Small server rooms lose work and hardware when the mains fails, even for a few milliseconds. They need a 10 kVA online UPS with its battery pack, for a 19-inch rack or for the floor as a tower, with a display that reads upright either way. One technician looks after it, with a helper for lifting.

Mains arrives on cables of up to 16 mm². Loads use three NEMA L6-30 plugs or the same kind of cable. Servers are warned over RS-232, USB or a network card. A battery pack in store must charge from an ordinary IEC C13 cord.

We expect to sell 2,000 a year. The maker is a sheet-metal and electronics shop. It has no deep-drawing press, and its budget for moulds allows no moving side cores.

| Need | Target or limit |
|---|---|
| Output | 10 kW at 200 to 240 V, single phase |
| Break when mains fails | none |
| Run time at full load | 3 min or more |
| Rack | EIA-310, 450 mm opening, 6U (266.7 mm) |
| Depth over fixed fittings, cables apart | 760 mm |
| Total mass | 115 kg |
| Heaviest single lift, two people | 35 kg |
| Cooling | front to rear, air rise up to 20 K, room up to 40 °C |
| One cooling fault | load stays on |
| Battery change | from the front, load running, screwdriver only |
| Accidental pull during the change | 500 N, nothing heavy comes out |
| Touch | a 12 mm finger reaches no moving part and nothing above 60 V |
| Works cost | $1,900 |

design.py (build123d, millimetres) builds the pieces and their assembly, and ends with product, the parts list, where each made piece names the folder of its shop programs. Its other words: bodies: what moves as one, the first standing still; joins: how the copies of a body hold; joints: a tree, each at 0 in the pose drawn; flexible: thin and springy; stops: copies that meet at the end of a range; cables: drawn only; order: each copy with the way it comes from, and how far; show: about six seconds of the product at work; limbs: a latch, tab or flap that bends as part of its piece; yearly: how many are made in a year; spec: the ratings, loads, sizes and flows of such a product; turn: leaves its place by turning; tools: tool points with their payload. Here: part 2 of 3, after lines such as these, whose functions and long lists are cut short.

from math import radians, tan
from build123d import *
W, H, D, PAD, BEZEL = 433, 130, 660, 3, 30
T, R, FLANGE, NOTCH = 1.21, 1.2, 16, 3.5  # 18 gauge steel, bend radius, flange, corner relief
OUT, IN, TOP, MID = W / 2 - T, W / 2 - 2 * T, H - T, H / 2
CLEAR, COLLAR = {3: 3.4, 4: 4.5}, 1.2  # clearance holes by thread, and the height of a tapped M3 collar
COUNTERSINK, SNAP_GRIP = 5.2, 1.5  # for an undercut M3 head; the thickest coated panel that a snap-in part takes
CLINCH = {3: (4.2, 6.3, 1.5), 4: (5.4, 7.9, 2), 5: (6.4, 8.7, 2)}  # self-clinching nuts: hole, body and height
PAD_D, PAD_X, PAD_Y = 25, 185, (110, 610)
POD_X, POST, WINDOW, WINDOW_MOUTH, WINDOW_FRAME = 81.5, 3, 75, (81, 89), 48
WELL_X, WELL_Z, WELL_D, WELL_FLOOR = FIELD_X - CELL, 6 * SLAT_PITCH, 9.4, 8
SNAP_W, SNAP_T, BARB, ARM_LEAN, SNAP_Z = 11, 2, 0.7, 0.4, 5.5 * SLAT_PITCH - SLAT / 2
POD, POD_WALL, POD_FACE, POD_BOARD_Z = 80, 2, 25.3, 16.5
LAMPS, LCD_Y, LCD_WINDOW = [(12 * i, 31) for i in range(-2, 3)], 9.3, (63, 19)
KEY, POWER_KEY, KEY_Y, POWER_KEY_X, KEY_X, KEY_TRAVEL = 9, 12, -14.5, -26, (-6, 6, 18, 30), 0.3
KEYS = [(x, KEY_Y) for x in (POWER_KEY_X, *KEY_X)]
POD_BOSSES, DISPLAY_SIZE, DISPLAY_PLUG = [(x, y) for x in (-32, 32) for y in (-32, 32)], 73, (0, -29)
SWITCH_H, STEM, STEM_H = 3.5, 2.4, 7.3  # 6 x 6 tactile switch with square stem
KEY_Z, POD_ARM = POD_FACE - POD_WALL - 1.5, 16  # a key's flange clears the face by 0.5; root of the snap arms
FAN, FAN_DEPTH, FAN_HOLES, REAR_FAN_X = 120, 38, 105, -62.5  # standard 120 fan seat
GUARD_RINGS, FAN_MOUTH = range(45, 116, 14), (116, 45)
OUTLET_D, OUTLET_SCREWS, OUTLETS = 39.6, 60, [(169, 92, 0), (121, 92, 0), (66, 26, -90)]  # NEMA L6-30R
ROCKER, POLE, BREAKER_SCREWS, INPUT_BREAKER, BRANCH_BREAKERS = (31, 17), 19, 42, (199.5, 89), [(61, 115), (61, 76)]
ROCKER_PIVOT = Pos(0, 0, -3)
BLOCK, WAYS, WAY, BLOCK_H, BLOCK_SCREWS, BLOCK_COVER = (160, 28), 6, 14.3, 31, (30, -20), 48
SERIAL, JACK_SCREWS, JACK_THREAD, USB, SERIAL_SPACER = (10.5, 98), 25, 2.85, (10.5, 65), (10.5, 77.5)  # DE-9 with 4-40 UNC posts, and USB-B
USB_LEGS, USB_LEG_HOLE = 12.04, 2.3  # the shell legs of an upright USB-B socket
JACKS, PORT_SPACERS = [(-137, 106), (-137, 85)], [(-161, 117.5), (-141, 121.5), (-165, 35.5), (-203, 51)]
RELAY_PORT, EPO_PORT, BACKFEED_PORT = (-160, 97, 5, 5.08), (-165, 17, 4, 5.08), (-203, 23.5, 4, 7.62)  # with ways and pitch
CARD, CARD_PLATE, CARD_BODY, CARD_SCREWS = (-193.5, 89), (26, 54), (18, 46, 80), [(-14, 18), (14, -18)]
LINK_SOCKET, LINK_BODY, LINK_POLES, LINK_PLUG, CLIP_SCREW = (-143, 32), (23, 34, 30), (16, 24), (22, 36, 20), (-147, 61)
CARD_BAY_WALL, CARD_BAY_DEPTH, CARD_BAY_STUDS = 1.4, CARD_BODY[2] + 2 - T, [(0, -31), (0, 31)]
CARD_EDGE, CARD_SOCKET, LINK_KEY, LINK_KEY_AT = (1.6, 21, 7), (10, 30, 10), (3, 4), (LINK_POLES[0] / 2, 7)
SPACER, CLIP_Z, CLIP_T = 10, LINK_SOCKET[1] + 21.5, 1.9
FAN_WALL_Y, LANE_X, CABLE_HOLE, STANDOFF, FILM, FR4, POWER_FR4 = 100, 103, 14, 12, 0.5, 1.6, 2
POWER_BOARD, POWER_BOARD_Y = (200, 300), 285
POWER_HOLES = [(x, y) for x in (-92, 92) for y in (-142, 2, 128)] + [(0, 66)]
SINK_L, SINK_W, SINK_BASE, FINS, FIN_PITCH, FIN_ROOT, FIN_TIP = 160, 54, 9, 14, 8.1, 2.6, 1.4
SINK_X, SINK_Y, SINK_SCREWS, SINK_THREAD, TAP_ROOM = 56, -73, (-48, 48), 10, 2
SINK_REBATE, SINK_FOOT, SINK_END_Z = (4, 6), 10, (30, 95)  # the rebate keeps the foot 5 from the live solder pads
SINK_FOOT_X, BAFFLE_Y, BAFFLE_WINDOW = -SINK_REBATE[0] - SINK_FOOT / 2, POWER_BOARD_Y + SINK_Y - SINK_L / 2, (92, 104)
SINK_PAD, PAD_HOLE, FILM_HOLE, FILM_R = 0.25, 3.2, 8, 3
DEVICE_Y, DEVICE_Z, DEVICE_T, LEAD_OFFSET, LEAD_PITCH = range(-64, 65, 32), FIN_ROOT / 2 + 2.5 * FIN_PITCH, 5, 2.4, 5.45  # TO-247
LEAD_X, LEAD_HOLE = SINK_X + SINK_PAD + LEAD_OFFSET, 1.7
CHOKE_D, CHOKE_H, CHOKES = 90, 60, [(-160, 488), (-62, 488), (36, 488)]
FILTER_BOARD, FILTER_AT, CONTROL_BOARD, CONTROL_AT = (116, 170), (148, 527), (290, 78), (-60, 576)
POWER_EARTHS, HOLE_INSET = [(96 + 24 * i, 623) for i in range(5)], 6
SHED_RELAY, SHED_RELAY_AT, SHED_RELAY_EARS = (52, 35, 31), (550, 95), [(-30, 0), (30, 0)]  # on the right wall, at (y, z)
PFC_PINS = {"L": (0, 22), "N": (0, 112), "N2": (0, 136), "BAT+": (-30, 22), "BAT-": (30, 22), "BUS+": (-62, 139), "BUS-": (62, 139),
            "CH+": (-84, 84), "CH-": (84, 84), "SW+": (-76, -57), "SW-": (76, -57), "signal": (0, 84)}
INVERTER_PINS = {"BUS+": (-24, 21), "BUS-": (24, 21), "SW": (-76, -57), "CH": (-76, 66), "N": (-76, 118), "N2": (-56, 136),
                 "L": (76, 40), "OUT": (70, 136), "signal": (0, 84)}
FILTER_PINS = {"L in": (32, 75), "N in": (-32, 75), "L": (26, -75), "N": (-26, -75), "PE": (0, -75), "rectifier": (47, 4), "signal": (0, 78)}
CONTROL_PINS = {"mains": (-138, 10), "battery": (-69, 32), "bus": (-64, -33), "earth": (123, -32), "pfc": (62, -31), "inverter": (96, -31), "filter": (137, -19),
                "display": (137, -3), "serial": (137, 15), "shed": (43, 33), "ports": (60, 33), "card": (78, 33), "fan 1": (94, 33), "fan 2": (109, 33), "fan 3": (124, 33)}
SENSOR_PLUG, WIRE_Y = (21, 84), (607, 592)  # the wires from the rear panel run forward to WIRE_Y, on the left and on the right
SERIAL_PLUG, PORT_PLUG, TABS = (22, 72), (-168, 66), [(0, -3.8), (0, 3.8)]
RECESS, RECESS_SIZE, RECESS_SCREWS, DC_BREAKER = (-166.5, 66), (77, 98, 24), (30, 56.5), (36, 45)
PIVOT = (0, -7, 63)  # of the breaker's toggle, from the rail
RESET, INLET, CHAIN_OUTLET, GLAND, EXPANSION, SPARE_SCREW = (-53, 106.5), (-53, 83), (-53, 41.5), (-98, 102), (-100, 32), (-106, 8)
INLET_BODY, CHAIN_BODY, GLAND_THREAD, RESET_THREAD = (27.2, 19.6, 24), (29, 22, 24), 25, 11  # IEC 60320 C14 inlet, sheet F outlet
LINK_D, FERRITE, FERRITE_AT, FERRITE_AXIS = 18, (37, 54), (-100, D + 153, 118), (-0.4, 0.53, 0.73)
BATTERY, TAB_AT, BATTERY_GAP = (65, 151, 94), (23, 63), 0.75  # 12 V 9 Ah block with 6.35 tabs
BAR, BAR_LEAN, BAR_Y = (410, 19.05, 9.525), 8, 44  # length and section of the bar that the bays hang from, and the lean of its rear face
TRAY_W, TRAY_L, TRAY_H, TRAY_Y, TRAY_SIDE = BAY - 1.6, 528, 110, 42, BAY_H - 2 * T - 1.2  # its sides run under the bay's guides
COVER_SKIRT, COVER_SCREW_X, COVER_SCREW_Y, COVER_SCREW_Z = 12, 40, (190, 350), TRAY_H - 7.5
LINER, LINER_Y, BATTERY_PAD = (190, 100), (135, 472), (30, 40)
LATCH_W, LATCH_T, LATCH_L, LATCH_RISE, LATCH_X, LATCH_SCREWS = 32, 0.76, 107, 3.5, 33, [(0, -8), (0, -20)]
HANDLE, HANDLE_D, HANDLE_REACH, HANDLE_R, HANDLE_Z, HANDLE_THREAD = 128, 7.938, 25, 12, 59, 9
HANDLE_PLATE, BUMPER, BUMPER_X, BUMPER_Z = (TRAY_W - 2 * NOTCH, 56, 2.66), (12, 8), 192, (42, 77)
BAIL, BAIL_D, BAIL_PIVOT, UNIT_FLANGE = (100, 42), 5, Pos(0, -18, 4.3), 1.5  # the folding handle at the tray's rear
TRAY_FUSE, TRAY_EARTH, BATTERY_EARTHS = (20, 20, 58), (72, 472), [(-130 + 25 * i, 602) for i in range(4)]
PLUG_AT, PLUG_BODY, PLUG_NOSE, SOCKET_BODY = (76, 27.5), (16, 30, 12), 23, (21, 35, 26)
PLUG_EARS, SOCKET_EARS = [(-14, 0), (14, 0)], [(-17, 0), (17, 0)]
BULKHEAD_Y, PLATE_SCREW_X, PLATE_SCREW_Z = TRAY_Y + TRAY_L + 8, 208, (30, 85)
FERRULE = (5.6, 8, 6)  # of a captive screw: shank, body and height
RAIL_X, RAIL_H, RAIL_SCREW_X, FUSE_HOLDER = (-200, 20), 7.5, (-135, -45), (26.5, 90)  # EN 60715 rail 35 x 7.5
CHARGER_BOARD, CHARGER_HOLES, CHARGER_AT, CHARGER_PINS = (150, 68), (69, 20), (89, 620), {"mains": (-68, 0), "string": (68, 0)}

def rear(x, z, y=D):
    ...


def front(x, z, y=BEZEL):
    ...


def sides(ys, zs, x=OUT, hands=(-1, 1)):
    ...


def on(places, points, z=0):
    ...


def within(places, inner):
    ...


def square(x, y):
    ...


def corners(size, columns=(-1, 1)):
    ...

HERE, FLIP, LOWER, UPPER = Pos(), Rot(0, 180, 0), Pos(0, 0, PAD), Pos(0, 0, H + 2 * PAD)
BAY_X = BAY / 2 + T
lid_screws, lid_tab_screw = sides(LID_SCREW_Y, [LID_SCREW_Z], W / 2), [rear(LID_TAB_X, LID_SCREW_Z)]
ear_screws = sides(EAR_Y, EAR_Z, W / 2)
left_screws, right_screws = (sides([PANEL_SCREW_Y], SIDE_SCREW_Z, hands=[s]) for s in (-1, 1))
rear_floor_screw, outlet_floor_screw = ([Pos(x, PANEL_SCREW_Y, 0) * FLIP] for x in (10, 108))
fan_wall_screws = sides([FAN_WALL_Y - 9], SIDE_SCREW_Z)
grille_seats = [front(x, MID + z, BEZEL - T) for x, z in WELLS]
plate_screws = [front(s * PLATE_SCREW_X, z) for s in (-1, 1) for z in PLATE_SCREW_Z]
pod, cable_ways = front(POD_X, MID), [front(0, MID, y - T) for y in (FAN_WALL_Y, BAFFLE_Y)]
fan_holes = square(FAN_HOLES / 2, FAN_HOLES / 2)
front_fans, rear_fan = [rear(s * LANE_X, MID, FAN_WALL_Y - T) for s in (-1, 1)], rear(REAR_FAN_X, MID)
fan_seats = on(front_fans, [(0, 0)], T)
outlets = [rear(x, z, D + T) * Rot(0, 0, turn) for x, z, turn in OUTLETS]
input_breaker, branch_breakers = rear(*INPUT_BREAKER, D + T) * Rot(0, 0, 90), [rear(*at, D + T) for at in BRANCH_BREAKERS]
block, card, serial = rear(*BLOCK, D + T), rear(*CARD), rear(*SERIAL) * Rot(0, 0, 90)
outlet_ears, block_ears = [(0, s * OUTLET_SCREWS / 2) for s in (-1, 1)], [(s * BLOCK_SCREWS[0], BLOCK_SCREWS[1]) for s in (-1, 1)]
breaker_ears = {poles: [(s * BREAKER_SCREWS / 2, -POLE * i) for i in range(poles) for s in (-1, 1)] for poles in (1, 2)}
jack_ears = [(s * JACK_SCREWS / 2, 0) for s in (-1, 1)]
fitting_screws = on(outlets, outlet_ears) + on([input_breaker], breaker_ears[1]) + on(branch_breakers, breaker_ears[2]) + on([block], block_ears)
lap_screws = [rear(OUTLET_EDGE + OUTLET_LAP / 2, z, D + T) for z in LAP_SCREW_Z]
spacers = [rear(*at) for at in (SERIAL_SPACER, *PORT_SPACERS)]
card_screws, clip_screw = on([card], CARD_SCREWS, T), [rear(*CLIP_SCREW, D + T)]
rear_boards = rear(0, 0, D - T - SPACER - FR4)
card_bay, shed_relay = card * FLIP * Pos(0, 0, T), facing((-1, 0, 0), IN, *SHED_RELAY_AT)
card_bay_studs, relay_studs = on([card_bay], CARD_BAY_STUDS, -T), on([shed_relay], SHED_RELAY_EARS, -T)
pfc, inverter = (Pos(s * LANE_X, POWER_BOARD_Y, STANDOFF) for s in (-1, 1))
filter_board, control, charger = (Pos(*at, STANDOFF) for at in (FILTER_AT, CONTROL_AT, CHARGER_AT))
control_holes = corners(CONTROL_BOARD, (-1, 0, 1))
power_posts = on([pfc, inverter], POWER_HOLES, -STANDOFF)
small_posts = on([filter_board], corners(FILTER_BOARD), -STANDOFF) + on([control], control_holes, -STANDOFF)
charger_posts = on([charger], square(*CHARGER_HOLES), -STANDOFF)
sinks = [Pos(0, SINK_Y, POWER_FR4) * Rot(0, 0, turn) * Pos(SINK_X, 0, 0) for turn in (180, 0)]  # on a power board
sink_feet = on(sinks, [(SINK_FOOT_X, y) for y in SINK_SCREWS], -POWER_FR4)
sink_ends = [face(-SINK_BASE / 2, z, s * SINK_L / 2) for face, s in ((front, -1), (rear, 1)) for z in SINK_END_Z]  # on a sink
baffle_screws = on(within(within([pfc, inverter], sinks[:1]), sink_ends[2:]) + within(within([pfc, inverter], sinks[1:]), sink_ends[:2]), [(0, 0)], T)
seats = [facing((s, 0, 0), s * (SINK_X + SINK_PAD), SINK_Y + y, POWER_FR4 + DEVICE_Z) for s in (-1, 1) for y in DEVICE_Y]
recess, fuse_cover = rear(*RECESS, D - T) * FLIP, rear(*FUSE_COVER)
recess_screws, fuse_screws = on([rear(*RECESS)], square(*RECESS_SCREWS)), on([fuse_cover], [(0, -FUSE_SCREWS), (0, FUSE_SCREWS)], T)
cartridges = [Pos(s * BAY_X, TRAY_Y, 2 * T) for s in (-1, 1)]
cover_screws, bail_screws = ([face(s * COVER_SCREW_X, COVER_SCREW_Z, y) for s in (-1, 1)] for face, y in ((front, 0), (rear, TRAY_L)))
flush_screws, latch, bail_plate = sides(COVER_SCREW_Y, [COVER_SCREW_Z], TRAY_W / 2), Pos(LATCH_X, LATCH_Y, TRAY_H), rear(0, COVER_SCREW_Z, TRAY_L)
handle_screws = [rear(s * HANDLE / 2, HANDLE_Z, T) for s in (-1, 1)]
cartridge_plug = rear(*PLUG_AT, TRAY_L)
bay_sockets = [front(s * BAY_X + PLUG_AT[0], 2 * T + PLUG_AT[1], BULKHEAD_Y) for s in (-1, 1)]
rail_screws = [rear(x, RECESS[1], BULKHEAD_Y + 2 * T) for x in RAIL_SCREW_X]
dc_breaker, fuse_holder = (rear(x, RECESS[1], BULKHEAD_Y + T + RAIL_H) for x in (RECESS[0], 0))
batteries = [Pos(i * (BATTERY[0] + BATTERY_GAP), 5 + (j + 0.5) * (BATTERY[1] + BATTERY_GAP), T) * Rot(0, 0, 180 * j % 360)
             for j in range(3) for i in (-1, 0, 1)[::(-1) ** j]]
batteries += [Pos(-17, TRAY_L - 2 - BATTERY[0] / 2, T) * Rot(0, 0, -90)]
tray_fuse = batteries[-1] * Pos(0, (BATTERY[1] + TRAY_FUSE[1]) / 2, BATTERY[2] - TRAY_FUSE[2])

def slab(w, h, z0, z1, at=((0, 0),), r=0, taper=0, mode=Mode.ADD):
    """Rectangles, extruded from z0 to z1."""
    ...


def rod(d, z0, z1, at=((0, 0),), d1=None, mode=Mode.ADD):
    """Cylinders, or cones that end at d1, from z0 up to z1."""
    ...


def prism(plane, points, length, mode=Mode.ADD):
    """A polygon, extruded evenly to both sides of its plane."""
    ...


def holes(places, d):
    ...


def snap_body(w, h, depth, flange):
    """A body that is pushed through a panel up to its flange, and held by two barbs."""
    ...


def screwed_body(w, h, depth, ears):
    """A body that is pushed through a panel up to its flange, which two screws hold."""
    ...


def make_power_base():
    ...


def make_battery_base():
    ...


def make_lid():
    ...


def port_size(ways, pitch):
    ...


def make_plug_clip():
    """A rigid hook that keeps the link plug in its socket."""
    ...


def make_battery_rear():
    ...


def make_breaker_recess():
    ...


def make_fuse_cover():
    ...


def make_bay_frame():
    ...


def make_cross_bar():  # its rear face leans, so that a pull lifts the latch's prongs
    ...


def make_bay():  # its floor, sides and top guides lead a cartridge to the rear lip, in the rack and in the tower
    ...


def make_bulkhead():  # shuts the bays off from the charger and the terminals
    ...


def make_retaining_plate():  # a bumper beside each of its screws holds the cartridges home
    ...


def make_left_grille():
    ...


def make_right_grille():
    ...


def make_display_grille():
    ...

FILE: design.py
# ---------------------------------------------------------------- sinks, films and boards
def sink_section():
    """A comb of tapered fins; the face that carries the semiconductors is at x = 0."""
    comb, foot = [], SINK_FOOT_X - SINK_FOOT / 2
    for i in range(FINS):
        under, over = (foot if k < 2 else -SINK_BASE for k in (i - 1, i))  # the foot is two fins high
        fin = [(under, 0), (-SINK_W, (FIN_ROOT - FIN_TIP) / 2), (-SINK_W, (FIN_ROOT + FIN_TIP) / 2), (over, FIN_ROOT)]
        comb += [(x, z + i * FIN_PITCH) for x, z in fin]
    return [(0, SINK_REBATE[1]), (-SINK_REBATE[0], SINK_REBATE[1]), (-SINK_REBATE[0], 0), *comb, (0, comb[-1][1])]


def tapped(depth, at):
    """Blind M4 holes, upward from z = 0."""
    rod(4, 0, depth, at, mode=Mode.SUBTRACT)
    rod(3.3, 0, depth + TAP_ROOM, at, mode=Mode.SUBTRACT)


def make_heat_sink():
    with BuildPart() as sink:
        prism(Plane.XZ, sink_section(), SINK_L)
        tapped(SINK_THREAD, [(SINK_FOOT_X, y) for y in SINK_SCREWS])
        with Locations(*sink_ends):
            Hole(2, SINK_THREAD)
            Hole(1.65, SINK_THREAD + TAP_ROOM)
        with Locations(*sides(DEVICE_Y, [DEVICE_Z], 0, [1])):
            Hole(1.5, SINK_BASE)
    return sink.part


def make_sink_pad():
    with BuildPart() as pad:
        slab(DEVICE_Y[-1] - DEVICE_Y[0] + 26, 30, 0, SINK_PAD, [(0, -4)], r=FILM_R)
        rod(PAD_HOLE, 0, SINK_PAD, [(y, 0) for y in DEVICE_Y], mode=Mode.SUBTRACT)
    return pad.part


def make_film():
    with BuildPart() as film:
        slab(POWER_BOARD[0] + 4, POWER_BOARD[1] + 4 - FLANGE, 0, FILM, [(0, -FLANGE / 2)], r=FILM_R)
        rod(FILM_HOLE, 0, FILM, POWER_HOLES, mode=Mode.SUBTRACT)
    return film.part


def make_board(size, mounts, d=4.3, thickness=FR4):
    with BuildPart() as board:
        slab(*size, 0, thickness, r=2)
        rod(d, 0, thickness, mounts, mode=Mode.SUBTRACT)
    return board.part


def make_power_board():
    with BuildPart() as board:
        add(make_board(POWER_BOARD, POWER_HOLES + [tuple(at.position)[:2] for at in sink_feet], thickness=POWER_FR4))
        rod(LEAD_HOLE, 0, POWER_FR4, [(s * LEAD_X, SINK_Y + y + i * LEAD_PITCH) for s in (-1, 1) for y in DEVICE_Y for i in (-1, 0, 1)], mode=Mode.SUBTRACT)
    return board.part


def make_filter_board():
    return make_board(FILTER_BOARD, corners(FILTER_BOARD))


def make_control_board():
    return make_board(CONTROL_BOARD, control_holes)


def make_charger_board():
    return make_board(CHARGER_BOARD, square(*CHARGER_HOLES))


def make_display_board():
    return make_board((DISPLAY_SIZE, DISPLAY_SIZE), POD_BOSSES, 2.4)


def make_rear_board(outline, mounts):
    """Lies behind the rear panel, and is drawn as seen from behind."""
    with BuildPart() as board:
        with BuildSketch() as shape:
            Polygon(*[(-x, z) for x, z in outline], align=None)
            fillet(shape.vertices(), 1.5)
        extrude(amount=FR4, dir=(0, 0, 1))
        rod(3.2, 0, FR4, [(-x, z) for x, z in mounts], mode=Mode.SUBTRACT)
    return board.part


def make_serial_board():
    with BuildPart() as board:
        add(make_rear_board([(-1, 36), (27, 36), (27, 114), (-1, 114)], [SERIAL_SPACER]))
        rod(USB_LEG_HOLE, 0, FR4, [(-USB[0], USB[1] + s * USB_LEGS / 2) for s in (-1, 1)], mode=Mode.SUBTRACT)
    return board.part


def make_port_board():
    return make_rear_board([(-126, 126), (-180, 126), (-180, 60), (-210, 60), (-210, 4), (-157, 4), (-157, 56), (-126, 56)], PORT_SPACERS)


# ---------------------------------------------------------------- bought units; on a panel, z = 0 is its outer face
def make_screw(d, length, head=None, washers=0):
    """washers: the height of those that a sems screw carries under its head."""
    across, high = head or {3: (5.6, 2.4), 4: (8, 3.1)}[d]
    top = washers + high
    with BuildPart() as screw:
        rod(across, 0, top)
        fillet(screw.edges().group_by(Axis.Z)[-1], high / 2)
        rod(d, washers - length, 0)
        if washers:
            rod(2 * d + 1, 0, washers / 2)
        slab(0.55 * across, 0.13 * across, top - high / 2, top, mode=Mode.SUBTRACT)
        slab(0.13 * across, 0.55 * across, top - high / 2, top, mode=Mode.SUBTRACT)
    return screw.part


def make_flush_screw():
    with BuildPart() as screw:
        rod(CLEAR[3], (CLEAR[3] - COUNTERSINK) / 2, 0, d1=COUNTERSINK)
        rod(3, -5, 0)
        slab(2.8, 0.6, -1, 0, mode=Mode.SUBTRACT)
        slab(0.6, 2.8, -1, 0, mode=Mode.SUBTRACT)
    return screw.part


def make_nut(d, flats, high, tail=0):
    with BuildPart() as nut:
        with BuildSketch():
            RegularPolygon(flats / 2, 6, major_radius=False)
        extrude(amount=high)
        rod(d, 1 if tail else 0, high, mode=Mode.SUBTRACT)
        if tail:
            rod(d, -tail, 0)
    return nut.part


def make_lock_nut(d):
    flats, body, high = {3: (5.5, 2.4, 4), 5: (8, 4.7, 6.2)}[d]
    with BuildPart() as nut:
        add(make_nut(d, flats, body))
        rod(0.94 * flats, body, high, d1=0.8 * flats)
        Hole(d / 2)
    return nut.part


def make_clinch_nut(d):
    hole, body, high = CLINCH[d]
    with BuildPart() as nut:
        rod(hole, -0.9, 0)
        rod(body, 0, high)
        rod(d, -0.9, high, mode=Mode.SUBTRACT)
    return nut.part


def make_round(d, z0, z1, bore=0):
    with BuildPart() as part:
        rod(d, z0, z1)
        if bore:
            rod(bore, z0, z1, mode=Mode.SUBTRACT)
    return part.part


def make_ferrule():
    with BuildPart() as ferrule:
        rod(FERRULE[0] + 0.08, -T, 0)
        rod(FERRULE[1], 0, FERRULE[2])
        Hole(1.6)
    return ferrule.part


def make_pad(d=PAD_D, high=PAD):
    with BuildPart() as pad:
        rod(0.84 * d, -high, 0, d1=d)
    return pad.part


def make_bushing():
    with BuildPart() as bushing:
        rod(CABLE_HOLE + 4, 0, 1.5)
        rod(CABLE_HOLE, -T - 4, 0)
        rod(CABLE_HOLE, -T - 4, -SNAP_GRIP, d1=CABLE_HOLE + BARB + 0.2)
        Hole(CABLE_HOLE / 2 - 1.2)
        slab(CABLE_HOLE + 2, 1.5, -T - 4, 0, mode=Mode.SUBTRACT)
    return bushing.part

def make_lug():
    with BuildPart() as lug:
        rod(11, 0, 1)
        slab(10, 5, 0, 1, [(7, 0)])
        slab(8, 6, 0, 6, [(14, 0)])
        rod(5.3, 0, 1, mode=Mode.SUBTRACT)
    return lug.part


def make_fan():
    """It blows toward +z."""
    with BuildPart() as frame:
        slab(FAN, FAN, -7, 0, r=6)
        slab(FAN, FAN, -FAN_DEPTH, 7 - FAN_DEPTH, r=6)
        rod(FAN - 0.5, -FAN_DEPTH, 0)
        rod(FAN - 4, -FAN_DEPTH, 0, mode=Mode.SUBTRACT)
        rod(4.3, -FAN_DEPTH, 0, fan_holes, mode=Mode.SUBTRACT)
        with Locations(Pos(0, 0, -2.5) * Rot(0, 0, 30), Pos(0, 0, -2.5) * Rot(0, 0, 120)):
            Box(FAN - 3, 3, 3)
        rod(44, -5, 0)
        rod(8, -30, -5)
    return frame.part

def make_rotor():
    with BuildPart() as rotor:
        with Locations(*[Rot(0, 0, i * 360 / 7) * Pos(37, 0, -21) * Rot(42, 0, 0) for i in range(7)]):
            Box(35, 32, 1.5)
        rod(48, -FAN_DEPTH + 2, -5.5)
        rod(8.1, -30.2, -5.5, mode=Mode.SUBTRACT)
    return rotor.part


def make_guard():
    with BuildPart() as guard:
        with PolarLocations(0, 4, 45), Locations((46.5, 0, 0.8)):
            Box(50, 1.6, 1.6)
        rod(8.4, 0, 1.6, fan_holes)
        rod(5.2, 0, 1.6, fan_holes, mode=Mode.SUBTRACT)
        with BuildSketch(Plane.XZ), Locations(*[(d / 2, 2.1) for d in GUARD_RINGS]):
            Circle(0.8)
        revolve()
    return guard.part


def make_outlet():
    with BuildPart() as outlet:
        rod(OUTLET_D, -T, 5)
        fillet(outlet.edges().group_by(Axis.Z)[-1], 1)
        rod(38, -T - 32, -T)
        slab(14, OUTLET_SCREWS + 8, -T - 3, -T, r=3)
        rod(3, -T - 3, -T, outlet_ears, mode=Mode.SUBTRACT)
        with BuildSketch(Plane.XY.offset(5)):
            for angle in (0, 120, 240):
                SlotArc(CenterArc((0, 0), 12.3, angle - 22, 44, mode=Mode.PRIVATE), 2.6)
            with PolarLocations(10.5, 1, 98):
                Rectangle(5, 2.4)
        extrude(amount=-20, mode=Mode.SUBTRACT)
    return outlet.part


def make_breaker(poles):
    with BuildPart() as body:
        slab(50.8, POLE * poles, -T - 47, -T, [(0, POLE * (1 - poles) / 2)])
        slab(ROCKER[0] + 1, ROCKER[1] + 0.2, -T - 8, -T, mode=Mode.SUBTRACT)
        rod(3, -T - 7, -T, breaker_ears[poles], mode=Mode.SUBTRACT)
        rod(6, -T - 57, -T - 47, breaker_ears[poles])
        with Locations(ROCKER_PIVOT * Rot(90, 0, 0)):
            Cylinder(1.05, POLE - 0.4, mode=Mode.SUBTRACT)
    return body.part


def make_rocker():
    with BuildPart() as rocker:
        prism(Plane.XZ, [(-ROCKER[0] / 2, 0.5), (0, 0.5), (ROCKER[0] / 2 - 1, 4.5), (ROCKER[0] / 2, -3), (0, -6), (-ROCKER[0] / 2, -4)], ROCKER[1])
        with Locations(ROCKER_PIVOT * Rot(90, 0, 0)):
            Cylinder(1, POLE - 0.6)
    return rocker.part


def make_terminal_block():
    ways = [(WAY * (i - (WAYS - 1) / 2), 0) for i in range(WAYS)]
    with BuildPart() as part:
        slab(WAYS * WAY, BLOCK_H + 9, -T - 7, -T, [(0, -3.5)])
        slab(WAYS * WAY, BLOCK_H - 6, -T - 24, -T)
        slab(WAY - 1.3, 18, -T, 20, [(x, 9 - BLOCK_H / 2) for x, _ in ways], r=1)
        slab(8, BLOCK_H, -T, 17, ways, r=1)
        rod(6.5, 6, 20, [(x, -7) for x, _ in ways], mode=Mode.SUBTRACT)
        with Locations(*[Pos(x, BLOCK_H / 2, 11) * Rot(90, 0, 0) for x, _ in ways]):
            Cylinder(2.8, 20, mode=Mode.SUBTRACT)
        rod(3, -T - 7, -T, block_ears, mode=Mode.SUBTRACT)
    return part.part


def make_serial_socket():
    with BuildPart() as socket:
        slab(31, 12.5, -T - SPACER, -T, r=1)
        with BuildSketch(Plane.XY.offset(-T)) as shell:
            Trapezoid(17.4, 8, 80)
            fillet(shell.vertices(), 2)
        extrude(amount=6)
        rod(1.1, 0, 6 - T, [(2.77 * (i - (n - 1) / 2), y) for n, y in ((5, -1.42), (4, 1.42)) for i in range(n)], mode=Mode.SUBTRACT)
        rod(JACK_THREAD, -T - 6, -T, jack_ears, mode=Mode.SUBTRACT)
    return socket.part


def make_usb_socket():
    with BuildPart() as socket:
        slab(11, 12, -T - SPACER, 1.5)
        slab(7.8, 8.5, -7, 1.5, mode=Mode.SUBTRACT)
        slab(3.2, 5.6, -7, 0.5)
    return socket.part


def jack_mouth(face, at):
    """RJ45: 11.9 x 6.8, latch slots of 6.3 and 4.06, the catch 2.4 behind the face."""
    for w, h, x, top in ((6.8, 11.9, -1.6, face), (1.6, 6.3, 2.6, face), (1.5, 4.06, 4.15, face), (1.5, 6.3, 4.15, face - 2.4)):
        slab(w, h, face - 11.5, top, [(x + u, v) for u, v in at], mode=Mode.SUBTRACT)


def make_jack():
    with BuildPart() as jack:
        slab(15, 16, -T - SPACER, 2)
        jack_mouth(2, [(0, 0)])
    return jack.part


def make_port(x, z, ways, pitch):
    """A header with its plug-in screw terminal."""
    poles = [(0, pitch * (i - (ways - 1) / 2)) for i in range(ways)]
    with BuildPart() as port:
        slab(*port_size(ways, pitch), -T - SPACER, 15)
        slab(3.2, 3, 8, 15, [(1.5, y) for _, y in poles], mode=Mode.SUBTRACT)
        with Locations(*[Pos(-5, y, 10) * Rot(0, 90, 0) for _, y in poles]):
            Cylinder(1.7, 4, mode=Mode.SUBTRACT)
    return port.part


def make_card():
    jacks = [(0, 4.5), (0, -12)]
    with BuildPart() as part:
        slab(*CARD_PLATE, 0, T, r=1)
        rod(8, 0, T, CARD_SCREWS)
        rod(CLEAR[3], 0, T, CARD_SCREWS, mode=Mode.SUBTRACT)
        slab(*CARD_BODY[:2], -CARD_BODY[2], 0)
        slab(*CARD_EDGE[:2], -CARD_BODY[2] - CARD_EDGE[2], 0)
        slab(15, 16, T, 2, jacks)
        jack_mouth(2, jacks)
    return part.part


def make_card_socket():
    with BuildPart() as socket:
        snap_body(*CARD_SOCKET, (CARD_SOCKET[0] + 4, CARD_SOCKET[1] + 4))
        slab(CARD_EDGE[0] + 0.4, CARD_EDGE[1] + 0.4, 1 - CARD_EDGE[2], 1.5, mode=Mode.SUBTRACT)
        slab(CARD_EDGE[0] + 2.4, CARD_EDGE[1] + 2.4, 1.5, -0.3, taper=30, mode=Mode.SUBTRACT)
    return socket.part


def make_shed_relay():
    with BuildPart() as relay:
        slab(*SHED_RELAY[:2], 0, SHED_RELAY[2], r=2)
        slab(2 * SHED_RELAY_EARS[1][0] + 9, 16, 0, 2, r=3)
        rod(CLEAR[3], 0, 2, SHED_RELAY_EARS, mode=Mode.SUBTRACT)
    return relay.part


def make_link_socket():
    with BuildPart() as socket:
        snap_body(*LINK_BODY, (27, 42))
        slab(LINK_POLES[0] + 0.3, LINK_POLES[1] + 0.3, -8, 1.5, mode=Mode.SUBTRACT)
        slab(LINK_KEY[0] + 0.3, LINK_KEY[1] + 0.3, -8, 1.5, [LINK_KEY_AT], mode=Mode.SUBTRACT)
        slab(6, 6, -18, -8, [(x, y) for x in (-4, 4) for y in (-8, 0, 8)], mode=Mode.SUBTRACT)
    return socket.part


def make_link_plug():
    with BuildPart() as plug:
        slab(*LINK_PLUG[:2], 1.5, 1.5 + LINK_PLUG[2], r=2)
        slab(*LINK_POLES, -8, 1.5)
        slab(*LINK_KEY, -8, 1.5, [LINK_KEY_AT])
        rod(LINK_D, 1.5 + LINK_PLUG[2] / 2, 1.5 + LINK_PLUG[2], mode=Mode.SUBTRACT)
    return plug.part


def coupler(w, h, z0, z1, mode=Mode.ADD):
    """The IEC 60320 outline, with two corners cut beside the earth pin."""
    prism(Plane.XY.offset((z0 + z1) / 2), [(-w / 2, h / 2), (-w / 2, 4.5 - h / 2), (4.5 - w / 2, -h / 2), (w / 2 - 4.5, -h / 2), (w / 2, 4.5 - h / 2), (w / 2, h / 2)], z1 - z0, mode)


def make_inlet():  # IEC 60320 C14
    with BuildPart() as inlet:
        snap_body(*INLET_BODY, (30.5, 23))
        coupler(24.25, 16.3, -15.5, 1.5, Mode.SUBTRACT)
        slab(2, 4, -15.5, -3.5, [(-7, 2), (7, 2)])
        slab(2, 4, -15.5, -0.5, [(0, -2)])
    return inlet.part


def make_chain_outlet():  # IEC 60320 sheet F
    with BuildPart() as outlet:
        snap_body(*CHAIN_BODY, (32.5, 25))
        coupler(27, 19.8, -16.5, 1.5, Mode.SUBTRACT)
        coupler(23, 15.8, -16.5, 1.5)
        slab(2.4, 5, -15, 1.5, [(-7, 2), (7, 2), (0, -2)], mode=Mode.SUBTRACT)
    return outlet.part


def make_reset_breaker():
    with BuildPart() as breaker:
        slab(29, 14, -T - 32, -T)
        rod(RESET_THREAD, -T, 4)
        rod(8.5, 4, 8)
        fillet(breaker.edges().group_by(Axis.Z)[-1], 1.5)
    return breaker.part


def make_gland():
    with BuildPart() as gland:
        rod(26, 4, 24)
        fillet(gland.edges().group_by(Axis.Z)[-1], 3.5)
        add(make_nut(LINK_D, 28, 4))
        rod(GLAND_THREAD, -10, 0)
        rod(LINK_D, -10, 24, mode=Mode.SUBTRACT)
    return gland.part


def make_ferrite():
    with BuildPart() as sleeve:
        rod(FERRITE[0], -FERRITE[1] / 2, FERRITE[1] / 2)
        fillet(sleeve.edges().filter_by(GeomType.CIRCLE), 4)
        Hole(LINK_D / 2)
    return sleeve.part


def make_link_cable():
    """From the gland through the ferrite to the plug; its loose cores bend at four times their size."""
    gland, plug, axis = LOWER * rear(*GLAND), UPPER * rear(*LINK_SOCKET, D + 1.5 + LINK_PLUG[2] / 2), Vector(FERRITE_AXIS).normalized()
    with BuildPart() as cable:
        with BuildLine():
            grip = Line(gland.position - (0, 10, 0), gland.position + (0, 26, 0))
            sleeve = Line(*[Vector(FERRITE_AT) + axis * s * (FERRITE[1] / 2 + 1) for s in (-1, 1)])
            tail = Line(plug.position + (0, 132, 0), plug.position)
            for a, b, leave, reach in ((grip, sleeve, 39, 48), (sleeve, tail, 22, 26)):
                Bezier(a @ 1, a @ 1 + a % 1 * leave, b @ 0 - b % 0 * reach, b @ 0)
        with BuildSketch(Plane(gland).offset(-10)):
            Circle(LINK_D / 2)
        sweep()
    return cable.part


def make_rail():
    with BuildPart() as rail:
        half = [(0, 0), (13.5, 0), (13.5, RAIL_H - 1), (17.5, RAIL_H - 1), (17.5, RAIL_H), (12.5, RAIL_H), (12.5, T), (0, T)]
        prism(Plane.YZ.offset(-sum(RAIL_X) / 2), half, RAIL_X[1] - RAIL_X[0])
        mirror(about=Plane.XZ)
        holes([Pos(-x, 0) for x in RAIL_SCREW_X], CLEAR[4])
    return rail.part


def make_rail_unit(w, h):
    """A body with a nose 45 high that clips over the rail, whose face is at z = 0."""
    with BuildPart() as unit:
        slab(w, h, 0, 44)
        slab(w, DC_BREAKER[1], 44, 68, r=1)
        for s in (-1, 1):
            prism(Plane.YZ, [(s * y, z) for y, z in ((17.5, 0), (17.5, -1), (17.5 - BARB, -1), (17.5, -4), (19, -4), (19, 0))], w)
    return unit.part


def make_dc_breaker():
    with BuildPart() as breaker:
        add(make_rail_unit(DC_BREAKER[0], 80))
        slab(9.2, 17, 58, 68, [(-9, -7), (9, -7)], mode=Mode.SUBTRACT)
        with Locations(Pos(PIVOT) * Rot(0, 90, 0)):
            Cylinder(1.55, 32, mode=Mode.SUBTRACT)
    return breaker.part


def make_toggle():
    """About its pivot, which lies 5 behind the breaker's face."""
    with BuildPart() as toggle:
        with Locations(Rot(-30, 0, 0)):
            with Locations((-9, 0, 5), (9, 0, 5)):
                Box(9, 4, 12)
            with Locations((0, 0, 11.5)):
                Box(DC_BREAKER[0] - 1, 6, 5)
        with Locations(*[Pos(x, 0, 0) * Rot(0, 90, 0) for x in (-9, 9)]):
            Cylinder(4.9, 9)
            Cylinder(1.5, 13)
    return toggle.part


def make_battery():
    with BuildPart() as battery:
        slab(*BATTERY[:2], 0, BATTERY[2])
        chamfer(battery.edges().group_by(Axis.Z)[0], 1.5)
        slab(6.35, 8, BATTERY[2], BATTERY[2] + 5, [(s * TAB_AT[0], TAB_AT[1]) for s in (-1, 1)])
    return battery.part


def make_tray_fuse():
    with BuildPart() as fuse:
        slab(*TRAY_FUSE[:2], 0, TRAY_FUSE[2], r=4)
    return fuse.part


def make_battery_pad():
    """Squeezed by a third between the battery and the cover."""
    with BuildPart() as pad:
        slab(*BATTERY_PAD, 0, TRAY_H - 2 * T - BATTERY[2])
    return pad.part


def make_bail_plate():
    with BuildPart() as plate:
        slab(BAIL[0] - 8, 30, 0, UNIT_FLANGE, [(0, -10)], r=3)
        slab(20, 8, 0, 7.5, [(x, BAIL_PIVOT.position.Y) for x in (-25, 25)])
        with Locations(BAIL_PIVOT * Rot(0, 90, 0)):
            Cylinder(BAIL_D / 2 + 0.1, BAIL[0], mode=Mode.SUBTRACT)
        rod(CLEAR[3], 0, UNIT_FLANGE, [(s * COVER_SCREW_X, 0) for s in (-1, 1)], mode=Mode.SUBTRACT)
    return plate.part


def make_bail():
    """About its pivot; a spring folds it down."""
    with BuildPart() as bail:
        with BuildLine():
            FilletPolyline(*[(s * BAIL[0] / 2, y) for s, y in ((1, 0), (1, -BAIL[1]), (-1, -BAIL[1]), (-1, 0))], radius=8, close=True)
        with BuildSketch(Plane.YZ):
            Circle(BAIL_D / 2)
        sweep()
    return bail.part


def make_cartridge_plug():
    with BuildPart() as plug:
        screwed_body(*PLUG_BODY, PLUG_EARS)
        slab(*PLUG_BODY[:2], 0, PLUG_NOSE)
        chamfer(plug.edges().group_by(Axis.Z)[-1], 2)
    return plug.part


def make_bay_socket():
    with BuildPart() as socket:
        screwed_body(*SOCKET_BODY, SOCKET_EARS)
        slab(PLUG_BODY[0] + 0.6, PLUG_BODY[1] + 0.6, -16, 1.5, mode=Mode.SUBTRACT)
        slab(PLUG_BODY[0] + 3.6, PLUG_BODY[1] + 3.6, 1.5, -1.1, taper=30, mode=Mode.SUBTRACT)
    return socket.part


def make_choke():
    with BuildPart() as choke:
        rod(CHOKE_D, 0, CHOKE_H)
        fillet(choke.edges().filter_by(GeomType.CIRCLE), 10)
        Hole(2.75)
    return choke.part


def make_device():
    """TO-247, about its screw hole; the shoulders of its leads stand on the board."""
    with BuildPart() as device:
        slab(16, 21, 0, DEVICE_T, [(0, -4.3)])
        slab(3, DEVICE_Z - 14, LEAD_OFFSET - 0.4, LEAD_OFFSET + 0.4, [(i * LEAD_PITCH, -7 - DEVICE_Z / 2) for i in (-1, 0, 1)])
        Hole(1.8)
    return device.part


def make_lcd():
    with BuildPart() as lcd:
        slab(LCD_WINDOW[0] + 3, LCD_WINDOW[1] + 7, 0, POD_FACE - POD_WALL - POD_BOARD_Z - 0.3)
    return lcd.part


def make_lamp():
    with BuildPart() as lamp:
        rod(5, 0, 8.6)
        fillet(lamp.edges().group_by(Axis.Z)[-1], 2.4)
        rod(5.8, 0, 1)
    return lamp.part


def make_switch():
    with BuildPart() as switch:
        slab(6, 6, 0, SWITCH_H)
        rod(3.6, 2 - KEY_TRAVEL, SWITCH_H, mode=Mode.SUBTRACT)
    return switch.part


def make_plunger():
    with BuildPart() as plunger:
        rod(3.5, 2, SWITCH_H + 1)
        slab(STEM, STEM, SWITCH_H + 1, STEM_H)
    return plunger.part


# ---------------------------------------------------------------- where each copy stands
def low(*places):
    return within([LOWER], places)


def up(*places):
    return within([UPPER], places)


def both(*places):
    return low(*places) + up(*places)


def raised(places, z):
    return on(places, [(0, 0)], z)


def nuts(screws):
    """On the far face of the second sheet under each screw head."""
    return within(raised(screws, -2 * T), [FLIP])


stages, trays, display = up(pfc, inverter), low(*cartridges), up(pod)
devices = within(stages, seats)  # on each board the left row, then the right row, from the front
fans = up(*front_fans, rear_fan * Pos(0, 0, -T))
earths = on(low(HERE), BATTERY_EARTHS) + on(up(HERE), POWER_EARTHS) + on(trays, [TRAY_EARTH])
AT = {
    "Battery base": low(HERE), "Power base": up(HERE), "Lid": both(HERE), "Pad": both(*on([HERE], [(s * PAD_X, y) for s in (-1, 1) for y in PAD_Y])),
    "Lid screw": both(*lid_screws, *lid_tab_screw), "Ear nut": both(*nuts(ear_screws)), "Grille nut": both(*nuts(grille_seats)),
    "Case screw": both(*left_screws, *right_screws, *rear_floor_screw) + up(*outlet_floor_screw, *lap_screws),
    "Left grille": both(front(0, MID)), "Right grille": low(front(0, MID)), "Display grille": up(front(0, MID)),
    "Grille screw": both(*raised(grille_seats, WELL_FLOOR - T)), "Retaining washer": both(*raised(grille_seats, 0.3 - T)),
    "Standoff": low(*charger_posts) + up(*power_posts, *small_posts),
    "Board screw": low(*raised(charger_posts, STANDOFF + FR4)) + up(*raised(power_posts, STANDOFF + POWER_FR4), *raised(small_posts, STANDOFF + FR4)),
    "Earth stud": earths, "Earth lug": raised(earths, T), "Earth nut": raised(earths, T + 1),
    # battery module
    "Bay frame": low(HERE), "Bay": low(Pos(-BAY_X, 0, T), Pos(BAY_X, 0, T)), "Bulkhead": low(HERE), "Bay socket": low(*bay_sockets),
    "Plug screw": on(within(trays, [cartridge_plug]), PLUG_EARS, UNIT_FLANGE) + on(low(*bay_sockets), SOCKET_EARS, UNIT_FLANGE),
    "Cross bar": low(Pos(0, BAR_Y, TOP - T - BAR[2] / 2)), "Plate nut": low(*nuts(plate_screws)), "Rail nut": low(*nuts(rail_screws)),
    "DIN rail": low(rear(0, RECESS[1], BULKHEAD_Y + T)), "Rail screw": low(*rail_screws), "Fuse holder": low(fuse_holder),
    "DC breaker": low(dc_breaker), "DC toggle": low(dc_breaker * Pos(PIVOT)), "Charger board": low(charger),
    "Battery rear": low(HERE), "Breaker recess": low(recess), "Fuse cover": low(fuse_cover),
    "Cover screw": low(*recess_screws, *fuse_screws, rear(*SPARE_SCREW)),
    "Inlet": low(rear(*INLET)), "Chain outlet": low(rear(*CHAIN_OUTLET)), "Reset breaker": low(rear(*RESET)), "Reset nut": low(rear(*RESET)),

    "Gland": low(rear(*GLAND)), "Gland nut": low(rear(*GLAND, D - T) * FLIP), "Link socket": low(rear(*EXPANSION)) + up(rear(*LINK_SOCKET)),
    "Ferrite": [Location(Plane(FERRITE_AT, z_dir=FERRITE_AXIS))], "Link cable": [HERE], "Link plug": up(rear(*LINK_SOCKET)),
    "Plug clip": up(HERE), "Clip screw": up(*raised(clip_screw, CLIP_T - T)),
    "Retaining plate": low(HERE), "Plate screw": low(*raised(plate_screws, FERRULE[2])), "Screw ferrule": low(*plate_screws),

    "Bumper": low(*[front(s * BUMPER_X, z, BEZEL + T) for s in (-1, 1) for z in BUMPER_Z]),
    "Tray": trays, "Tray cover": trays, "Tray screw": within(trays, cover_screws), "Battery": within(trays, batteries),
    "Flush screw": within(trays, flush_screws), "Battery pad": raised(within(trays, batteries), BATTERY[2]), "Liner": on(trays, [(0, y) for y in LINER_Y], TRAY_H - T - FILM),
    "Latch": within(trays, [latch]), "Latch screw": on(within(trays, [latch]), LATCH_SCREWS, LATCH_T),
    "Bail plate": within(trays, [bail_plate]), "Bail": within(trays, [bail_plate * BAIL_PIVOT]), "Bail screw": raised(within(trays, bail_screws), UNIT_FLANGE),
    "Handle plate": within(trays, [front(0, HANDLE_Z, 0)]), "Tray fuse": within(trays, [tray_fuse]),
    "Handle": within(trays, [front(0, HANDLE_Z, -HANDLE_PLATE[2])]), "Handle screw": within(trays, handle_screws), "Cartridge plug": within(trays, [cartridge_plug]),
    # power module
    "Front panel": up(HERE), "Fan wall": up(HERE), "Fan wall screw": up(*fan_wall_screws), "Fan": fans, "Fan rotor": fans, "Fan guard": up(rear_fan),
    "Baffle": up(HERE), "Baffle screw": up(*baffle_screws), "Floor rib": up(HERE), "Sink sensor": within(within(stages, sinks[:1]), sink_ends[1:2]),
    "Bushing": up(pod, *cable_ways), "Fan screw": up(*on(fan_seats, fan_holes), *on([rear_fan], fan_holes, 1.6)),
    "Insulating film": raised(stages, T - STANDOFF), "PFC board": stages[:1], "Inverter board": stages[1:],
    "Heat sink": within(stages, sinks), "Sink screw": within(within(stages, sink_feet), [FLIP]),
    "Thermal pad": within(within(stages, sinks), sides([0], [DEVICE_Z], 0, [1])),
    "Thyristor": [devices[i] for i in (0, 5, 14, 19)], "Battery thyristor": [devices[4]], "Boost diode": [devices[i] for i in (3, 8)], "Battery diode": [devices[9]],
    "IGBT": devices[1:3] + devices[6:8] + devices[10:14] + devices[15:19], "Device screw": raised(devices, DEVICE_T),
    "Choke stud": up(*on([HERE], CHOKES)), "Choke": up(*on([HERE], CHOKES, T)),
    "Choke washer": up(*on([HERE], CHOKES, T + CHOKE_H)), "Choke nut": up(*on([HERE], CHOKES, T + CHOKE_H + 1)),
    "Filter board": up(filter_board), "Control board": up(control), "Shed relay": up(shed_relay),
    "Wall stud": up(*relay_studs, *card_bay_studs), "Wall nut": raised(up(*relay_studs, *card_bay_studs), T + 2),
    "Power rear": up(HERE), "Serial board": up(rear_boards), "Port board": up(rear_boards),
    "Spacer": up(*raised(spacers, -T - SPACER)), "Spacer screw": up(*spacers, *within(raised(spacers, -T - SPACER - FR4), [FLIP])),
    "Serial socket": up(serial), "Jack post": up(*on([serial], jack_ears)), "USB socket": up(rear(*USB)), "Surge jack": up(*[rear(*at) for at in JACKS]),
    "Relay port": up(rear(*RELAY_PORT[:2])), "EPO port": up(rear(*EPO_PORT[:2])), "Backfeed port": up(rear(*BACKFEED_PORT[:2])),
    "Network card": up(card), "Card screw": up(*card_screws), "Card bay": up(card_bay), "Card socket": up(card_bay * Pos(0, 0, CARD_BAY_DEPTH) * FLIP),
    "Outlet panel": up(HERE), "Outlet": up(*outlets), "Terminal block": up(block), "Fitting screw": up(*fitting_screws),
    "Input breaker": up(input_breaker), "Input rocker": up(input_breaker), "Branch breaker": up(*branch_breakers), "Branch rocker": up(*branch_breakers),
    # display
    "Pod": display, "Lens": raised(display, POD_FACE), "Display board": raised(display, POD_BOARD_Z - FR4),
    "Pod screw": within(on(display, POD_BOSSES, POD_BOARD_Z - FR4), [FLIP]), "LCD": on(display, [(0, LCD_Y)], POD_BOARD_Z), "Lamp": on(display, LAMPS, POD_BOARD_Z),
    "Key switch": on(display, KEYS, POD_BOARD_Z), "Key plunger": on(display, KEYS, POD_BOARD_Z),
    "Power key": on(display, KEYS[:1], KEY_Z), "Key": on(display, KEYS[1:], KEY_Z),
}


def placed(name, piece):
    return [at * piece for at in AT[name]]


# ---------------------------------------------------------------- wiring; an end is a place whose +z is the way the wire leaves
def ends(place, pins, z=FR4):
    return {name: place * Pos(x, y, z) for name, (x, y) in pins.items()}


def behind(place, points, depth):
    return within(on([place], points, -depth), [FLIP])


def wire(d, colour, a, b, z=None, via=(), body="frame"):
    """From end a to height z, on by way of the points (x, y), and to end b; its corners are rounded."""
    leads = []
    for at, way in ((end.position, end.z_axis.direction) for end in (a, b)):
        forward = at.Y - WIRE_Y[at.X > 0] if z and way.Y < -0.5 else 0
        leads.append(at + way * (abs(z - at.Z) if z and abs(way.Z) > 0.5 else max(2 * d, forward)))
    path = [a.position, leads[0], *[Vector(x, y, z) for x, y in [tuple(leads[0])[:2], *via, tuple(leads[1])[:2]] if z], leads[1], b.position]
    through = []
    for p, q in zip(path, path[1:]):
        if (q - p).length > 1:
            way, corner = (q - p).normalized(), min(2.5 * d, (q - p).length * 0.45)
            through += [[body, list(at), list(way)] for at in (p + way * corner * (p != path[0]), q - way * corner * (q != path[-1]))]
    return {"d": d, "finish": f"{colour} plastic", "through": through}


def power_wiring():
    p, i = (ends(board, pins, POWER_FR4) for board, pins in zip(stages, (PFC_PINS, INVERTER_PINS)))
    f, c = ends(UPPER * filter_board, FILTER_PINS), ends(UPPER * control, CONTROL_PINS)
    l_in, n_in, pe_in, l_out, n_out, pe_out = behind(UPPER * block, [(WAY * (k - (WAYS - 1) / 2), 0) for k in range(WAYS)], T + 24)
    main, first, second = (behind(at, breaker_ears[poles], T + 57) for at, poles in zip(AT["Input breaker"] + AT["Branch breaker"], (1, 2, 2)))
    one, two, three = (behind(at, [(-10, 5), (10, 5), (0, -10)], T + 32) for at in AT["Outlet"])
    coils = [on([at], [(-14, -26), (14, -26)], CHOKE_H) for at in AT["Choke"]]
    link, lugs = behind(AT["Link socket"][1], [(0, 0), (0, 8), (0, -8)], LINK_BODY[2]), on(AT["Earth lug"][4:9], [(14, 0)], 6)
    bus, string, mains = (on([c[name] * Rot(0, 0, turn)], TABS) for name, turn in (("bus", 90), ("battery", 90), ("mains", 0)))
    shed = on(AT["Shed relay"], [(-6, 9), (-18, 9), (-6, -9), (-18, -9), (18, 0)], SHED_RELAY[2])
    # the boards and breakers have studs, which take two ring lugs; each way of the terminal block takes one wire
    heavy = {"brown": [(l_in, main[0]), (main[1], f["L in"]), (f["rectifier"], p["L"]), (f["L"], i["L"]), (i["OUT"], l_out), (i["OUT"], second[0]), (second[0], first[0])],
             "blue": [(n_in, f["N in"]), (f["N"], p["N"]), (p["N2"], i["N"]), (i["N2"], n_out), (i["N2"], second[2]), (second[2], first[2])],
             "red": [(link[0], p["BAT+"]), (p["BUS+"], i["BUS+"]), *zip([p["CH+"], p["SW+"], p["SW-"], p["CH-"], i["SW"], i["CH"]], sum(coils, []))],
             "black": [(link[1], p["BAT-"]), (p["BUS-"], i["BUS-"])],
             "green": list(zip((pe_in, pe_out, link[2]), lugs[2:]))}
    branch = {"brown": [(first[1], shed[0]), (shed[1], two[0]), (two[0], one[0]), (second[1], three[0])],
              "blue": [(first[3], shed[2]), (shed[3], two[1]), (two[1], one[1]), (second[3], three[1])],
              "green": [(one[2], two[2]), (two[2], lugs[1]), (three[2], lugs[1]), (f["PE"], lugs[0]), (c["earth"], lugs[0])]}
    # the taps for the control board are 6 mm2, which bears a short until the main fuse or breaker opens
    taps = {"red": [(p["BUS+"], bus[0]), (p["BAT+"], string[0])], "black": [(p["BAT-"], string[1])], "blue": [(p["N"], bus[1])]}
    serial_end, port_end = behind(UPPER * rear_boards, [(-x, z) for x, z in (SERIAL_PLUG, PORT_PLUG)], 0)
    signals = [(p["signal"], c["pfc"]), (i["signal"], c["inverter"]), (f["signal"], c["filter"]), (serial_end, c["serial"]), (port_end, c["ports"]),
               (behind(AT["Card socket"][0], [(0, 0)], CARD_SOCKET[2])[0], c["card"]), (behind(fans[2], [(52, -40)], FAN_DEPTH)[0], c["fan 3"]), (shed[4], c["shed"])]
    floor, past_sinks = UPPER.position.Z, POWER_BOARD_Y + 35
    pairs = [(d, colour, a, b) for d, group in ((6, heavy), (4.5, branch), (4.5, taps), (3, {"grey": signals})) for colour in group for a, b in group[colour]]
    return ([wire(d, colour, a, b, floor + 100 + 6.5 * (k % 4)) for k, (d, colour, a, b) in enumerate(pairs)]
            + [wire(4.5, colour, f[line], tab, floor + z) for colour, line, tab, z in zip(("brown", "blue"), ("L in", "N in"), mains, (52, 57))]
            + [wire(2, "white", sensor * Pos(0, 0, 6), stage * Pos(*SENSOR_PLUG, POWER_FR4), sensor.position.Z) for sensor, stage in zip(AT["Sink sensor"], stages)]
            + [wire(3, "black", fan * Pos(s * FAN / 2, 0, -FAN_DEPTH / 2) * Rot(0, 90 * s, 0), c[f"fan {k}"], floor + MID, [(-3.2 * s, FAN_WALL_Y - 19), (-3.2 * s, past_sinks)])
               for k, (fan, s) in enumerate(zip(fans, (-1, 1)), 1)]
            + [wire(3, "grey", behind(AT["Display board"][0], [DISPLAY_PLUG], 0)[0], c["display"], floor + MID,
                    [(POD_X, BEZEL - 8), (POD_X, BEZEL + 18), (0, BEZEL + 18), (0, past_sinks)])])


def battery_wiring():
    """Twenty batteries in series, through a fuse in each tray, the rear fuse and both poles of the breaker to the link."""
    cables, under, over = [], PAD + 6, PAD + 123
    for n, tray in enumerate(trays, 1):
        tabs = on(within([tray], batteries), [(s * TAB_AT[0], TAB_AT[1]) for s in (-1, 1)], BATTERY[2] + 5)
        plus, minus, earth = behind(tray * cartridge_plug, [(0, 10), (0, 0), (0, -10)], PLUG_BODY[2])
        z, lane, body, fuse = tabs[0].position.Z + 4, tray.position.X - BATTERY[0] / 2, f"cartridge {n}", tray * tray_fuse
        cables += [wire(5, "black", a, b, z, body=body) for a, b in zip(tabs[1::2], [*tabs[2::2], fuse * Pos(0, 0, TRAY_FUSE[2])])]
        cables += [wire(5, "red", tabs[0], plus, z, [(lane, tabs[0].position.Y + 13), (lane, plus.position.Y - 90), (plus.position.X + 8, plus.position.Y - 90)], body),
                   wire(5, "black", fuse * FLIP, minus, body=body), wire(5, "green", AT["Earth lug"][8 + n] * Pos(14, 0, 6), earth, body=body)]
    left, right = (behind(at, [(0, 10), (0, 0), (0, -10)], SOCKET_BODY[2]) for at in AT["Bay socket"])
    line, load = ([AT["DC breaker"][0] * Pos(x, s * 40, 30) * Rot(-90 * s, 0, 0) for x in (-9, 9)] for s in (1, -1))
    fuse = [AT["Fuse holder"][0] * Pos(FUSE_HOLDER[0] / 2, s * 36, 36) * Rot(0, 90, 0) for s in (-1, 1)]  # ring lugs, turned sideways
    link, spare = behind(AT["Gland"][0], [(-4, 3), (4, 3), (0, -4)], 10), behind(AT["Link socket"][0], [(0, 0), (0, 8), (0, -8)], LINK_BODY[2])
    # IEC 60320, line, neutral and earth: an inlet's pins lie mirrored to an outlet's contacts
    inlet, chain = (behind(AT[name][0], [(x, 2), (-x, 2), (0, -2)], INLET_BODY[2]) for name, x in (("Inlet", 7), ("Chain outlet", -7)))
    reset, lugs = behind(AT["Reset breaker"][0], [(-8, 0), (8, 0)], T + 32), on(AT["Earth lug"][:4], [(14, 0)], 6)
    tabs = on(on([LOWER * charger], CHARGER_PINS.values(), FR4), TABS)
    cables += [wire(6, "black", left[1], right[0], under, [(-25, 628), (177, 628)]), wire(6, "red", left[0], fuse[0]),
               wire(6, "red", fuse[1], line[0], over), wire(6, "black", right[1], line[1], over, [(0, 622), (-150, 622)]),
               wire(6, "red", load[0], link[0], under + 6), wire(6, "black", load[1], link[1], under)]
    cables += [wire(6, colour, a, b, under + rise) for colour, a, b, rise in zip(("red", "black"), load, spare, (6, 0))]
    cables += [wire(6, "green", link[2], lugs[0]), wire(6, "green", spare[2], lugs[1]), wire(2.5, "green", inlet[2], lugs[2]), wire(2.5, "green", chain[2], lugs[2]),
               wire(5, "green", left[2], lugs[3]), wire(5, "green", right[2], lugs[3] * Pos(4, 0, -3) * Rot(0, 90, 0), under, [(177, 618), (-25, 618)])]
    cables += [wire(2.5, "brown", inlet[0], reset[0]), wire(2.5, "brown", reset[1], chain[0]), wire(2.5, "blue", inlet[1], chain[1])]
    cables += [wire(d, colour, a, b, over) for d, colour, a, b in zip((2.5, 2.5, 4.5, 4.5), ("brown", "blue", "red", "black"), (reset[1], inlet[1], fuse[1], line[1]), tabs)]
    return cables


if __name__ == "__main__":
    m3, m4, device, rocker, nut = make_screw(3, 6), make_screw(4, 10, washers=1.6), make_device(), make_rocker(), make_lock_nut(5)
    assembly = Compound(children=[
        *placed("Battery base", make_battery_base()),  # Battery base
        *placed("Power base", make_power_base()),  # Power base
        *placed("Lid", make_lid()),  # Lid
        *placed("Pad", make_pad()),  # Pad
        *placed("Lid screw", m3),  # Lid screw
        *placed("Case screw", m3),  # Case screw
        *placed("Ear nut", make_clinch_nut(5)),  # Ear nut
        *placed("Grille nut", make_clinch_nut(4)),  # Grille nut
        *placed("Left grille", make_left_grille()),  # Left grille
        *placed("Right grille", make_right_grille()),  # Right grille
        *placed("Display grille", make_display_grille()),  # Display grille
        *placed("Grille screw", make_screw(4, 12)),  # Grille screw
        *placed("Retaining washer", make_round(6, 0, 0.8, 3.92)),  # Retaining washer
        *placed("Standoff", make_round(7.1, 0, STANDOFF, 4)),  # Standoff
        *placed("Board screw", m4),  # Board screw
        *placed("Earth stud", make_round(5, 0, 12)),  # Earth stud
        *placed("Earth lug", make_lug()),  # Earth lug
        *placed("Earth nut", nut),  # Earth nut
        *placed("Bay frame", make_bay_frame()),  # Bay frame
        *placed("Bay", make_bay()),  # Bay
        *placed("Cross bar", make_cross_bar()),  # Cross bar
        *placed("Plate nut", make_clinch_nut(3)),  # Plate nut
        *placed("Bulkhead", make_bulkhead()),  # Bulkhead
        *placed("Bay socket", make_bay_socket()),  # Bay socket
        *placed("DIN rail", make_rail()),  # DIN rail
        *placed("Rail nut", make_clinch_nut(4)),  # Rail nut
        *placed("Rail screw", make_screw(4, 6)),  # Rail screw
        *placed("Fuse holder", make_rail_unit(*FUSE_HOLDER)),  # Fuse holder
        *placed("DC breaker", make_dc_breaker()),  # DC breaker
        *placed("DC toggle", make_toggle()),  # DC toggle
        *placed("Charger board", make_charger_board()),  # Charger board
        *placed("Battery rear", make_battery_rear()),  # Battery rear
        *placed("Breaker recess", make_breaker_recess()),  # Breaker recess
        *placed("Fuse cover", make_fuse_cover()),  # Fuse cover
        *placed("Cover screw", m3),  # Cover screw
        *placed("Inlet", make_inlet()),  # Inlet
        *placed("Chain outlet", make_chain_outlet()),  # Chain outlet
        *placed("Reset breaker", make_reset_breaker()),  # Reset breaker
        *placed("Reset nut", make_round(15, 0, 3, RESET_THREAD)),  # Reset nut
        *placed("Gland", make_gland()),  # Gland
        *placed("Gland nut", make_nut(GLAND_THREAD, 30, 5)),  # Gland nut
        *placed("Link socket", make_link_socket()),  # Link socket
        *placed("Ferrite", make_ferrite()),  # Ferrite
        *placed("Link cable", make_link_cable()),  # Link cable

        *placed("Link plug", make_link_plug()),  # Link plug
        *placed("Plug clip", make_plug_clip()),  # Plug clip
        *placed("Clip screw", m3),  # Clip screw
        *placed("Retaining plate", make_retaining_plate()),  # Retaining plate
        *placed("Plate screw", make_screw(3, 11)),  # Plate screw
        *placed("Screw ferrule", make_ferrule()),  # Screw ferrule
